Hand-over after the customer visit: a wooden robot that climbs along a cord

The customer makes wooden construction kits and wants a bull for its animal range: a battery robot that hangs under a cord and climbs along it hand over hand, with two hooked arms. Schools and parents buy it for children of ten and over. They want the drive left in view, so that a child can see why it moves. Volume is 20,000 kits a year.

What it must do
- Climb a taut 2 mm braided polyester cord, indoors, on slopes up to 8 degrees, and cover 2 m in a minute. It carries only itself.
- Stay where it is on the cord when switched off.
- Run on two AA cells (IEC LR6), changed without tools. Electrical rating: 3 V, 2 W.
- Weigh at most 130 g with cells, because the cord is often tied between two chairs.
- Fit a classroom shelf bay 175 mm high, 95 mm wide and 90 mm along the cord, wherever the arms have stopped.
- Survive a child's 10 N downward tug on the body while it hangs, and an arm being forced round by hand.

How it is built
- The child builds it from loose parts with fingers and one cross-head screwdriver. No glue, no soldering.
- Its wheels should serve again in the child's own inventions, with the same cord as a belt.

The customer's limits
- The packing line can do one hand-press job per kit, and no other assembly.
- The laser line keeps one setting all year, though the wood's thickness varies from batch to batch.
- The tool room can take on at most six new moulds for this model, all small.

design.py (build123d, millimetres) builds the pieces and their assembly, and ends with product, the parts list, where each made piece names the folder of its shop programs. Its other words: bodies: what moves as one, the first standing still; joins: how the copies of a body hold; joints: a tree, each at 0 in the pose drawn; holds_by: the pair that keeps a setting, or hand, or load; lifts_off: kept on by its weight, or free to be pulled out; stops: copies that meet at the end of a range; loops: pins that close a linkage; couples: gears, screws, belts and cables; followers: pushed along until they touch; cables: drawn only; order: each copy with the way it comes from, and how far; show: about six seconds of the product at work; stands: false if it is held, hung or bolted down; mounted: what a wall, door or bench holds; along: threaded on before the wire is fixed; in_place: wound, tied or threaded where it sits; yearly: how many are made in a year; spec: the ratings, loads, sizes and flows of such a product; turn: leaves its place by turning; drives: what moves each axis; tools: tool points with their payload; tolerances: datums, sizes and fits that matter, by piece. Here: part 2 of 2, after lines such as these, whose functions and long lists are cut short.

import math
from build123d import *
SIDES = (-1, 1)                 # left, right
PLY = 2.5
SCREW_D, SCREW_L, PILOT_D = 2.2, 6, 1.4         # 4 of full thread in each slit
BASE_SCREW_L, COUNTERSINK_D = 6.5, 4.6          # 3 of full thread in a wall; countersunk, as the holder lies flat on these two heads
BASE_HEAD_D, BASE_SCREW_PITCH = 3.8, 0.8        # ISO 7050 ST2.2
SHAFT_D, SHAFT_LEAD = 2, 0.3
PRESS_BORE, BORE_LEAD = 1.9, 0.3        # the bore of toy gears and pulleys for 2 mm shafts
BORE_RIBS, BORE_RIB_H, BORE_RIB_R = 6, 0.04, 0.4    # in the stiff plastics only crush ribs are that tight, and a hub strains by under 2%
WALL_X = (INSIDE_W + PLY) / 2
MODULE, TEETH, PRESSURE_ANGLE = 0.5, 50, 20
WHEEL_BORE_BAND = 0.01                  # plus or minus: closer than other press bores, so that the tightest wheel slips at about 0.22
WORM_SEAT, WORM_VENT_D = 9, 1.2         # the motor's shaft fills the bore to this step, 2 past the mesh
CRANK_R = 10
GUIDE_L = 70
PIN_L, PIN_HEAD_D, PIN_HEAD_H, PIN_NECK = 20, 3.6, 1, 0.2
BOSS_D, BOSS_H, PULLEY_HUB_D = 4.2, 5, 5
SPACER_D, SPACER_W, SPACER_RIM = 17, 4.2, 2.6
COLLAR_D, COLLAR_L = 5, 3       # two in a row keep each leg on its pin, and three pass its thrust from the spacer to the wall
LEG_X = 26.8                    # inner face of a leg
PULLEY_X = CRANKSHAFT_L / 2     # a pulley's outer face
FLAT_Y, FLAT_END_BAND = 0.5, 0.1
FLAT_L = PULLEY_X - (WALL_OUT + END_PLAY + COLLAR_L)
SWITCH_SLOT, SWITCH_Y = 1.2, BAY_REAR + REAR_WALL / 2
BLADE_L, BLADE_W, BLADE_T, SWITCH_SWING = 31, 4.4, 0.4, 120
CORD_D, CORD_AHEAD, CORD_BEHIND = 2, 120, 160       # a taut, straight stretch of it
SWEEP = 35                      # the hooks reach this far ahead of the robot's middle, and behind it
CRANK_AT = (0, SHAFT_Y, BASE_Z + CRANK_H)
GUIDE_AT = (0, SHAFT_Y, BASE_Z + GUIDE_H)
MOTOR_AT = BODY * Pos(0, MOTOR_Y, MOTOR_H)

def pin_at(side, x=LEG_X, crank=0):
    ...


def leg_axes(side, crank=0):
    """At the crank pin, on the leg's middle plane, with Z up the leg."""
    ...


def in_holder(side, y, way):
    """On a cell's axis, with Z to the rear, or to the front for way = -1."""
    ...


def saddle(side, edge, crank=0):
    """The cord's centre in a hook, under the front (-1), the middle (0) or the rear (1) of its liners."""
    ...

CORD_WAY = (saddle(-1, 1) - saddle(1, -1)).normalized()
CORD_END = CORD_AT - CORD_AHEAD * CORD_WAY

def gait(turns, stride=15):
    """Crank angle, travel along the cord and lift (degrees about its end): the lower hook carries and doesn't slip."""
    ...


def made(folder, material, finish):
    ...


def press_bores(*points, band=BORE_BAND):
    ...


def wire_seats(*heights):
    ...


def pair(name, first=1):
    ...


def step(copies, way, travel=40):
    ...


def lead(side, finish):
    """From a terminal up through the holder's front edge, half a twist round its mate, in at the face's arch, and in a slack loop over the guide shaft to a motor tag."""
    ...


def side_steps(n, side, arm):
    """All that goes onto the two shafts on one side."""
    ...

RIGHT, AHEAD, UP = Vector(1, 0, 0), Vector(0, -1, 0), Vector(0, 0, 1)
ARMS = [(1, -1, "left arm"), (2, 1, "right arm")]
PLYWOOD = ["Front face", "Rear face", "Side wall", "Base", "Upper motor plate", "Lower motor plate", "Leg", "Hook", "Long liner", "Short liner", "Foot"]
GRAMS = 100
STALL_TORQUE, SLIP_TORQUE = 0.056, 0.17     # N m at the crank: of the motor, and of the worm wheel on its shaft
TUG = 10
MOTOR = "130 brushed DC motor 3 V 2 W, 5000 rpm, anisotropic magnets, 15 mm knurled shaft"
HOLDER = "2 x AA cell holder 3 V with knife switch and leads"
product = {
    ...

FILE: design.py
    "pieces": {
        **{name: made(name.lower().replace(" ", "_"), "plywood", "maple") for name in PLYWOOD},
        "Worm": made("worm", "PA6", "white plastic"),
        "Worm wheel": made("worm_wheel", "acetal (POM)", "white plastic"),
        "Crank pulley": made("crank_pulley", "ABS", "#ffb808 plastic"),
        "Spacer pulley": made("spacer_pulley", "HDPE", "translucent white plastic"),
        "Collar": made("collar", "HDPE", "#ee8330 plastic"),
        "Crankshaft": made("crankshaft", "steel C45", "nickel"),
        "Guide shaft": made("guide_shaft", "steel C45", "nickel"),
        "Crank pin": made("crank_pin", "steel C45", "nickel"),
        "Screw": {"bought": f"TAPPING {SCREW_D}x{SCREW_L}"},
        "Base screw": {"bought": f"countersunk tapping screw ISO 7050 ST{SCREW_D} x {BASE_SCREW_L}", "material": "steel", "finish": "zinc steel", "grams": 0.17,
                       "threads": [{"male": True, "d": SCREW_D, "pitch": -BASE_SCREW_PITCH, "from": [0, 0, -SCREW_D / 2], "to": [0, 0, -BASE_SCREW_L]}]},
        "Motor": {"bought": MOTOR, "material": "steel", "finish": "zinc steel", "grams": 13.5},
        "Motor cap": {"bought": MOTOR, "material": "PA6", "finish": "dark grey plastic", "grams": 1.2},
        "Motor tag": {"bought": MOTOR, "material": "copper", "finish": "copper", "grams": 0.014},
        "Motor shaft": {"bought": MOTOR, "material": "steel", "finish": "steel", "grams": 1.0},
        "Cell holder": {"bought": HOLDER, "material": "PP", "finish": "black plastic", "grams": 6},
        "Plus terminal": {"bought": HOLDER, "material": "brass", "finish": "brass", "grams": 0.15},
        "Minus terminal": {"bought": HOLDER, "material": "brass", "finish": "brass", "grams": 0.15},
        "Switch contact": {"bought": HOLDER, "material": "brass", "finish": "nickel", "grams": 0.25},
        "Switch blade": {"bought": HOLDER, "material": "brass", "finish": "nickel", "grams": 0.4},
        "Contact spring": {"bought": HOLDER, "material": "spring steel", "finish": "nickel", "grams": 0.1},
        "Cell": {"bought": "CELL AA", "grams": 23},
        "Cord": {"bought": "braided polyester cord 2 mm", "material": "polyester fabric", "finish": "#e0403c plastic", "grams": 0.9},
    },
    "bodies": {
        "cord": ["Cord-1"],
        # The guide shaft, with its collars and spacers, is free to turn in the walls; it is counted with the body
        "body": ["Front face-1", "Rear face-1", *pair("Side wall"), "Base-1", "Upper motor plate-1", "Lower motor plate-1", "Motor-1", "Motor cap-1", *pair("Motor tag"),
                 "Guide shaft-1", *pair("Spacer pulley"), *pair("Collar", 5), *pair("Collar", 7), *pair("Collar", 11), *pair("Collar", 13), *pair("Screw"), *pair("Screw", 3), *pair("Base screw"),
                 "Cell holder-1", "Plus terminal-1", "Minus terminal-1", *pair("Switch contact"), *pair("Contact spring"), *pair("Cell")],
        "rotor": ["Motor shaft-1", "Worm-1"],
        "crank": ["Crankshaft-1", "Worm wheel-1", *pair("Crank pulley"), *pair("Crank pin"), *pair("Collar"), *pair("Collar", 3), *pair("Collar", 9)],
        **{arm: [f"Leg-{n}", f"Hook-{n}", f"Long liner-{n}", f"Short liner-{n}", f"Foot-{n}", f"Screw-{n + 4}", f"Screw-{n + 6}"] for n, side, arm in ARMS},
        "blade": ["Switch blade-1"],
    },
    "joins": [
        ["Worm-1", "Motor shaft-1", "press"],
        ["Worm wheel-1", "Crankshaft-1", "press"],
        *[[a, b, "press"] for n in (1, 2) for a, b in (
            (f"Side wall-{n}", "Front face-1"), (f"Side wall-{n}", "Rear face-1"), (f"Side wall-{n}", "Lower motor plate-1"),
            (f"Long liner-{n}", f"Hook-{n}"), (f"Short liner-{n}", f"Hook-{n}"),
            (f"Crank pulley-{n}", "Crankshaft-1"), (f"Crank pin-{n}", f"Crank pulley-{n}"), (f"Spacer pulley-{n}", "Guide shaft-1"),
            (f"Collar-{n}", "Crankshaft-1"), (f"Collar-{n + 2}", f"Crank pin-{n}"), (f"Collar-{n + 4}", "Guide shaft-1"), (f"Collar-{n + 6}", "Guide shaft-1"),
            (f"Collar-{n + 8}", f"Crank pin-{n}"), (f"Collar-{n + 10}", "Guide shaft-1"), (f"Collar-{n + 12}", "Guide shaft-1"))],
        *[[cell, "Cell holder-1", "snap"] for cell in pair("Cell")],
    ],
    # Friction alone drives the crankshaft and keeps the pulleys and collars on: these bands keep every press bore tight on its wire.
    # The ends of the two flats set the crankshaft's end play.
    "tolerances": {
        "Worm": {"features": press_bores((0, 0, WORM_SEAT / 2))},
        "Worm wheel": {"features": press_bores((0, 0, 0), band=WHEEL_BORE_BAND)},
        "Crank pulley": {"features": press_bores((-PRESS_BORE / 2 - BORE_RIB_H, 0, FLAT_L / 2), (CRANK_R, 0, BOSS_H / 2))},
        "Spacer pulley": {"features": press_bores((0, 0, SPACER_W / 2))},
        "Collar": {"features": press_bores((0, 0, COLLAR_L / 2))},
        "Crankshaft": {"features": [*wire_seats(-WALL_X, WALL_X),
                                    *[{"at": [0, (FLAT_Y + SHAFT_D / 2) / 2, side * (PULLEY_X - FLAT_L)], "place": FLAT_END_BAND} for side in SIDES]]},
        "Guide shaft": {"features": wire_seats(0)},
        "Crank pin": {"features": wire_seats(-PIN_L / 2)},
    },
    "joints": [
        # The robot hangs free in its hooks, swings under the cord and can walk its whole length.
        {"name": "climb", "type": "turn-slide", "on": "cord", "moves": "body", "at": list(CORD_END), "axis": list(CORD_WAY), "about": [1, 0, 0],
         "range": {"slide": [SWEEP - CORD_AHEAD, CORD_BEHIND - SWEEP], "turn": [0, 5]}, "lifts_off": True, "holds_by": ["Short liner-1", "Cord-1"]},
        {"name": "crank", "type": "hinge", "on": "body", "moves": "crank", "at": CRANK_AT, "axis": [1, 0, 0]},
        {"name": "motor", "type": "hinge", "on": "body", "moves": "rotor", "at": list(MOTOR_AT.position), "axis": [0, 0, 1]},
        *[{"name": arm, "type": "hinge", "on": "crank", "moves": arm, "at": pin_at(side, LEG_X + PLY / 2), "axis": [1, 0, 0]} for n, side, arm in ARMS],
        {"name": "switch", "type": "hinge", "on": "body", "moves": "blade", "at": list(in_holder(-1, SWITCH_Y, 1).position), "axis": [0, 1, 0],
         "range": [0, SWITCH_SWING], "holds_by": ["Switch blade-1", "Switch contact-1"]},
    ],
    "stops": [{"joint": "switch", "at": 0, "between": ["Switch blade-1", "Switch contact-2"]},
              {"joint": "switch", "at": SWITCH_SWING, "between": ["Switch blade-1", "Cell holder-1"]}],
    "loops": [{"type": "slot", "between": [arm, "body"], "at": [side * (LEG_X + PLY / 2), *GUIDE_AT[1:]], "axis": [1, 0, 0], "along": list(leg_axes(side).z_axis.direction)} for n, side, arm in ARMS],
    # The worm drives the wheel, and locks it when the current is off; the ratio is written from the crank's side
    "couples": [{"follows": "motor", "drive": "crank", "ratio": -TEETH, "between": ["Worm-1", "Worm wheel-1"]}],
    "followers": [{"joint": "climb.turn", "between": ["Long liner-1", "Cord-1"], "toward": -1}],
    # A slow winding, so that the hooks neither skid nor hop off the cord: 5.2 mN m an ampere and 4.4 ohms
    # It stalls at 3.2 mN m, and gives 1.3 at 3000 rpm for good, with 0.4 W of heat; the worm passes 35% of it.
    # The crank needs 14 to 21 mN m at the hardest point of a stride, as the wood is smooth or rough, and makes 80 rpm over a whole turn.
    "drives": [{"joint": "crank", "by": ["Motor-1", "Motor shaft-1"], "rated": 0.022, "peak": STALL_TORQUE, "speed": 360}],
    # Each hook carries the robot's own weight in turn; there is no payload.
    "tools": [{"on": f"Hook-{n}", "at": list(saddle(side, 0)), "payload_kg": 0} for n, side, arm in ARMS],
    # Plus terminal - red lead - motor - black lead - minus terminal - spring - left cell - contact - switch blade - contact - spring - right cell.
    "cables": [lead(1, "red plastic"), lead(-1, "black plastic")],
    "order": [
        {"put": ["Motor-1", "Motor cap-1", *pair("Motor tag"), "Motor shaft-1"]},
        step("Upper motor plate-1", UP),
        step("Lower motor plate-1", -UP),
        step("Worm-1", UP),
        {"group": "crankshaft", "steps": [{"put": ["Crankshaft-1"]}, step("Worm wheel-1", RIGHT)]},
        step("@crankshaft", AHEAD),
        *[step(f"Side wall-{n}", side * RIGHT) for n, side, arm in ARMS],
        *[step(f"Screw-{n}", side * RIGHT) for n, side, arm in ARMS],
        step("Base-1", -UP),
        step(pair("Base screw"), -UP),
        step(["Cell holder-1", "Plus terminal-1", "Minus terminal-1", *pair("Switch contact"), *pair("Contact spring"), "Switch blade-1"], -UP),
        step(pair("Screw", 3), -UP),
        step("Front face-1", AHEAD),        # once the leads are twisted onto the motor's tags, through the open front
        step("Rear face-1", -AHEAD),
        step("Guide shaft-1", RIGHT, GUIDE_L),
        *[s for n, side, arm in ARMS for s in side_steps(n, side, arm)],
        step(pair("Cell"), -UP),
        {"put": ["Cord-1"], "in_place": "tied"},        # between two supports, and the robot is then hung on it
    ],
    "show": [*[{"move": {"crank": crank, "climb.slide": travel, "climb.turn": lift}, "seconds": 0.22, "steady": True} for crank, travel, lift in gait(1)],
             {"move": {"switch": SWITCH_SWING}, "seconds": 0.7}],
    # The loads are an arm forced until the worm wheel slips, and a light tug. A hand's full pull would bend the 2 mm shafts
    "spec": {"grams": GRAMS, "volts": 3, "watts": 2,
             "loads": [{"joint": "crank", "newton_metres": SLIP_TORQUE}, {"on": "Base-1", "newtons": TUG, "way": [0, 0, -1]}]},
    "stands": False,
    "mounted": ["Cord-1"],
}
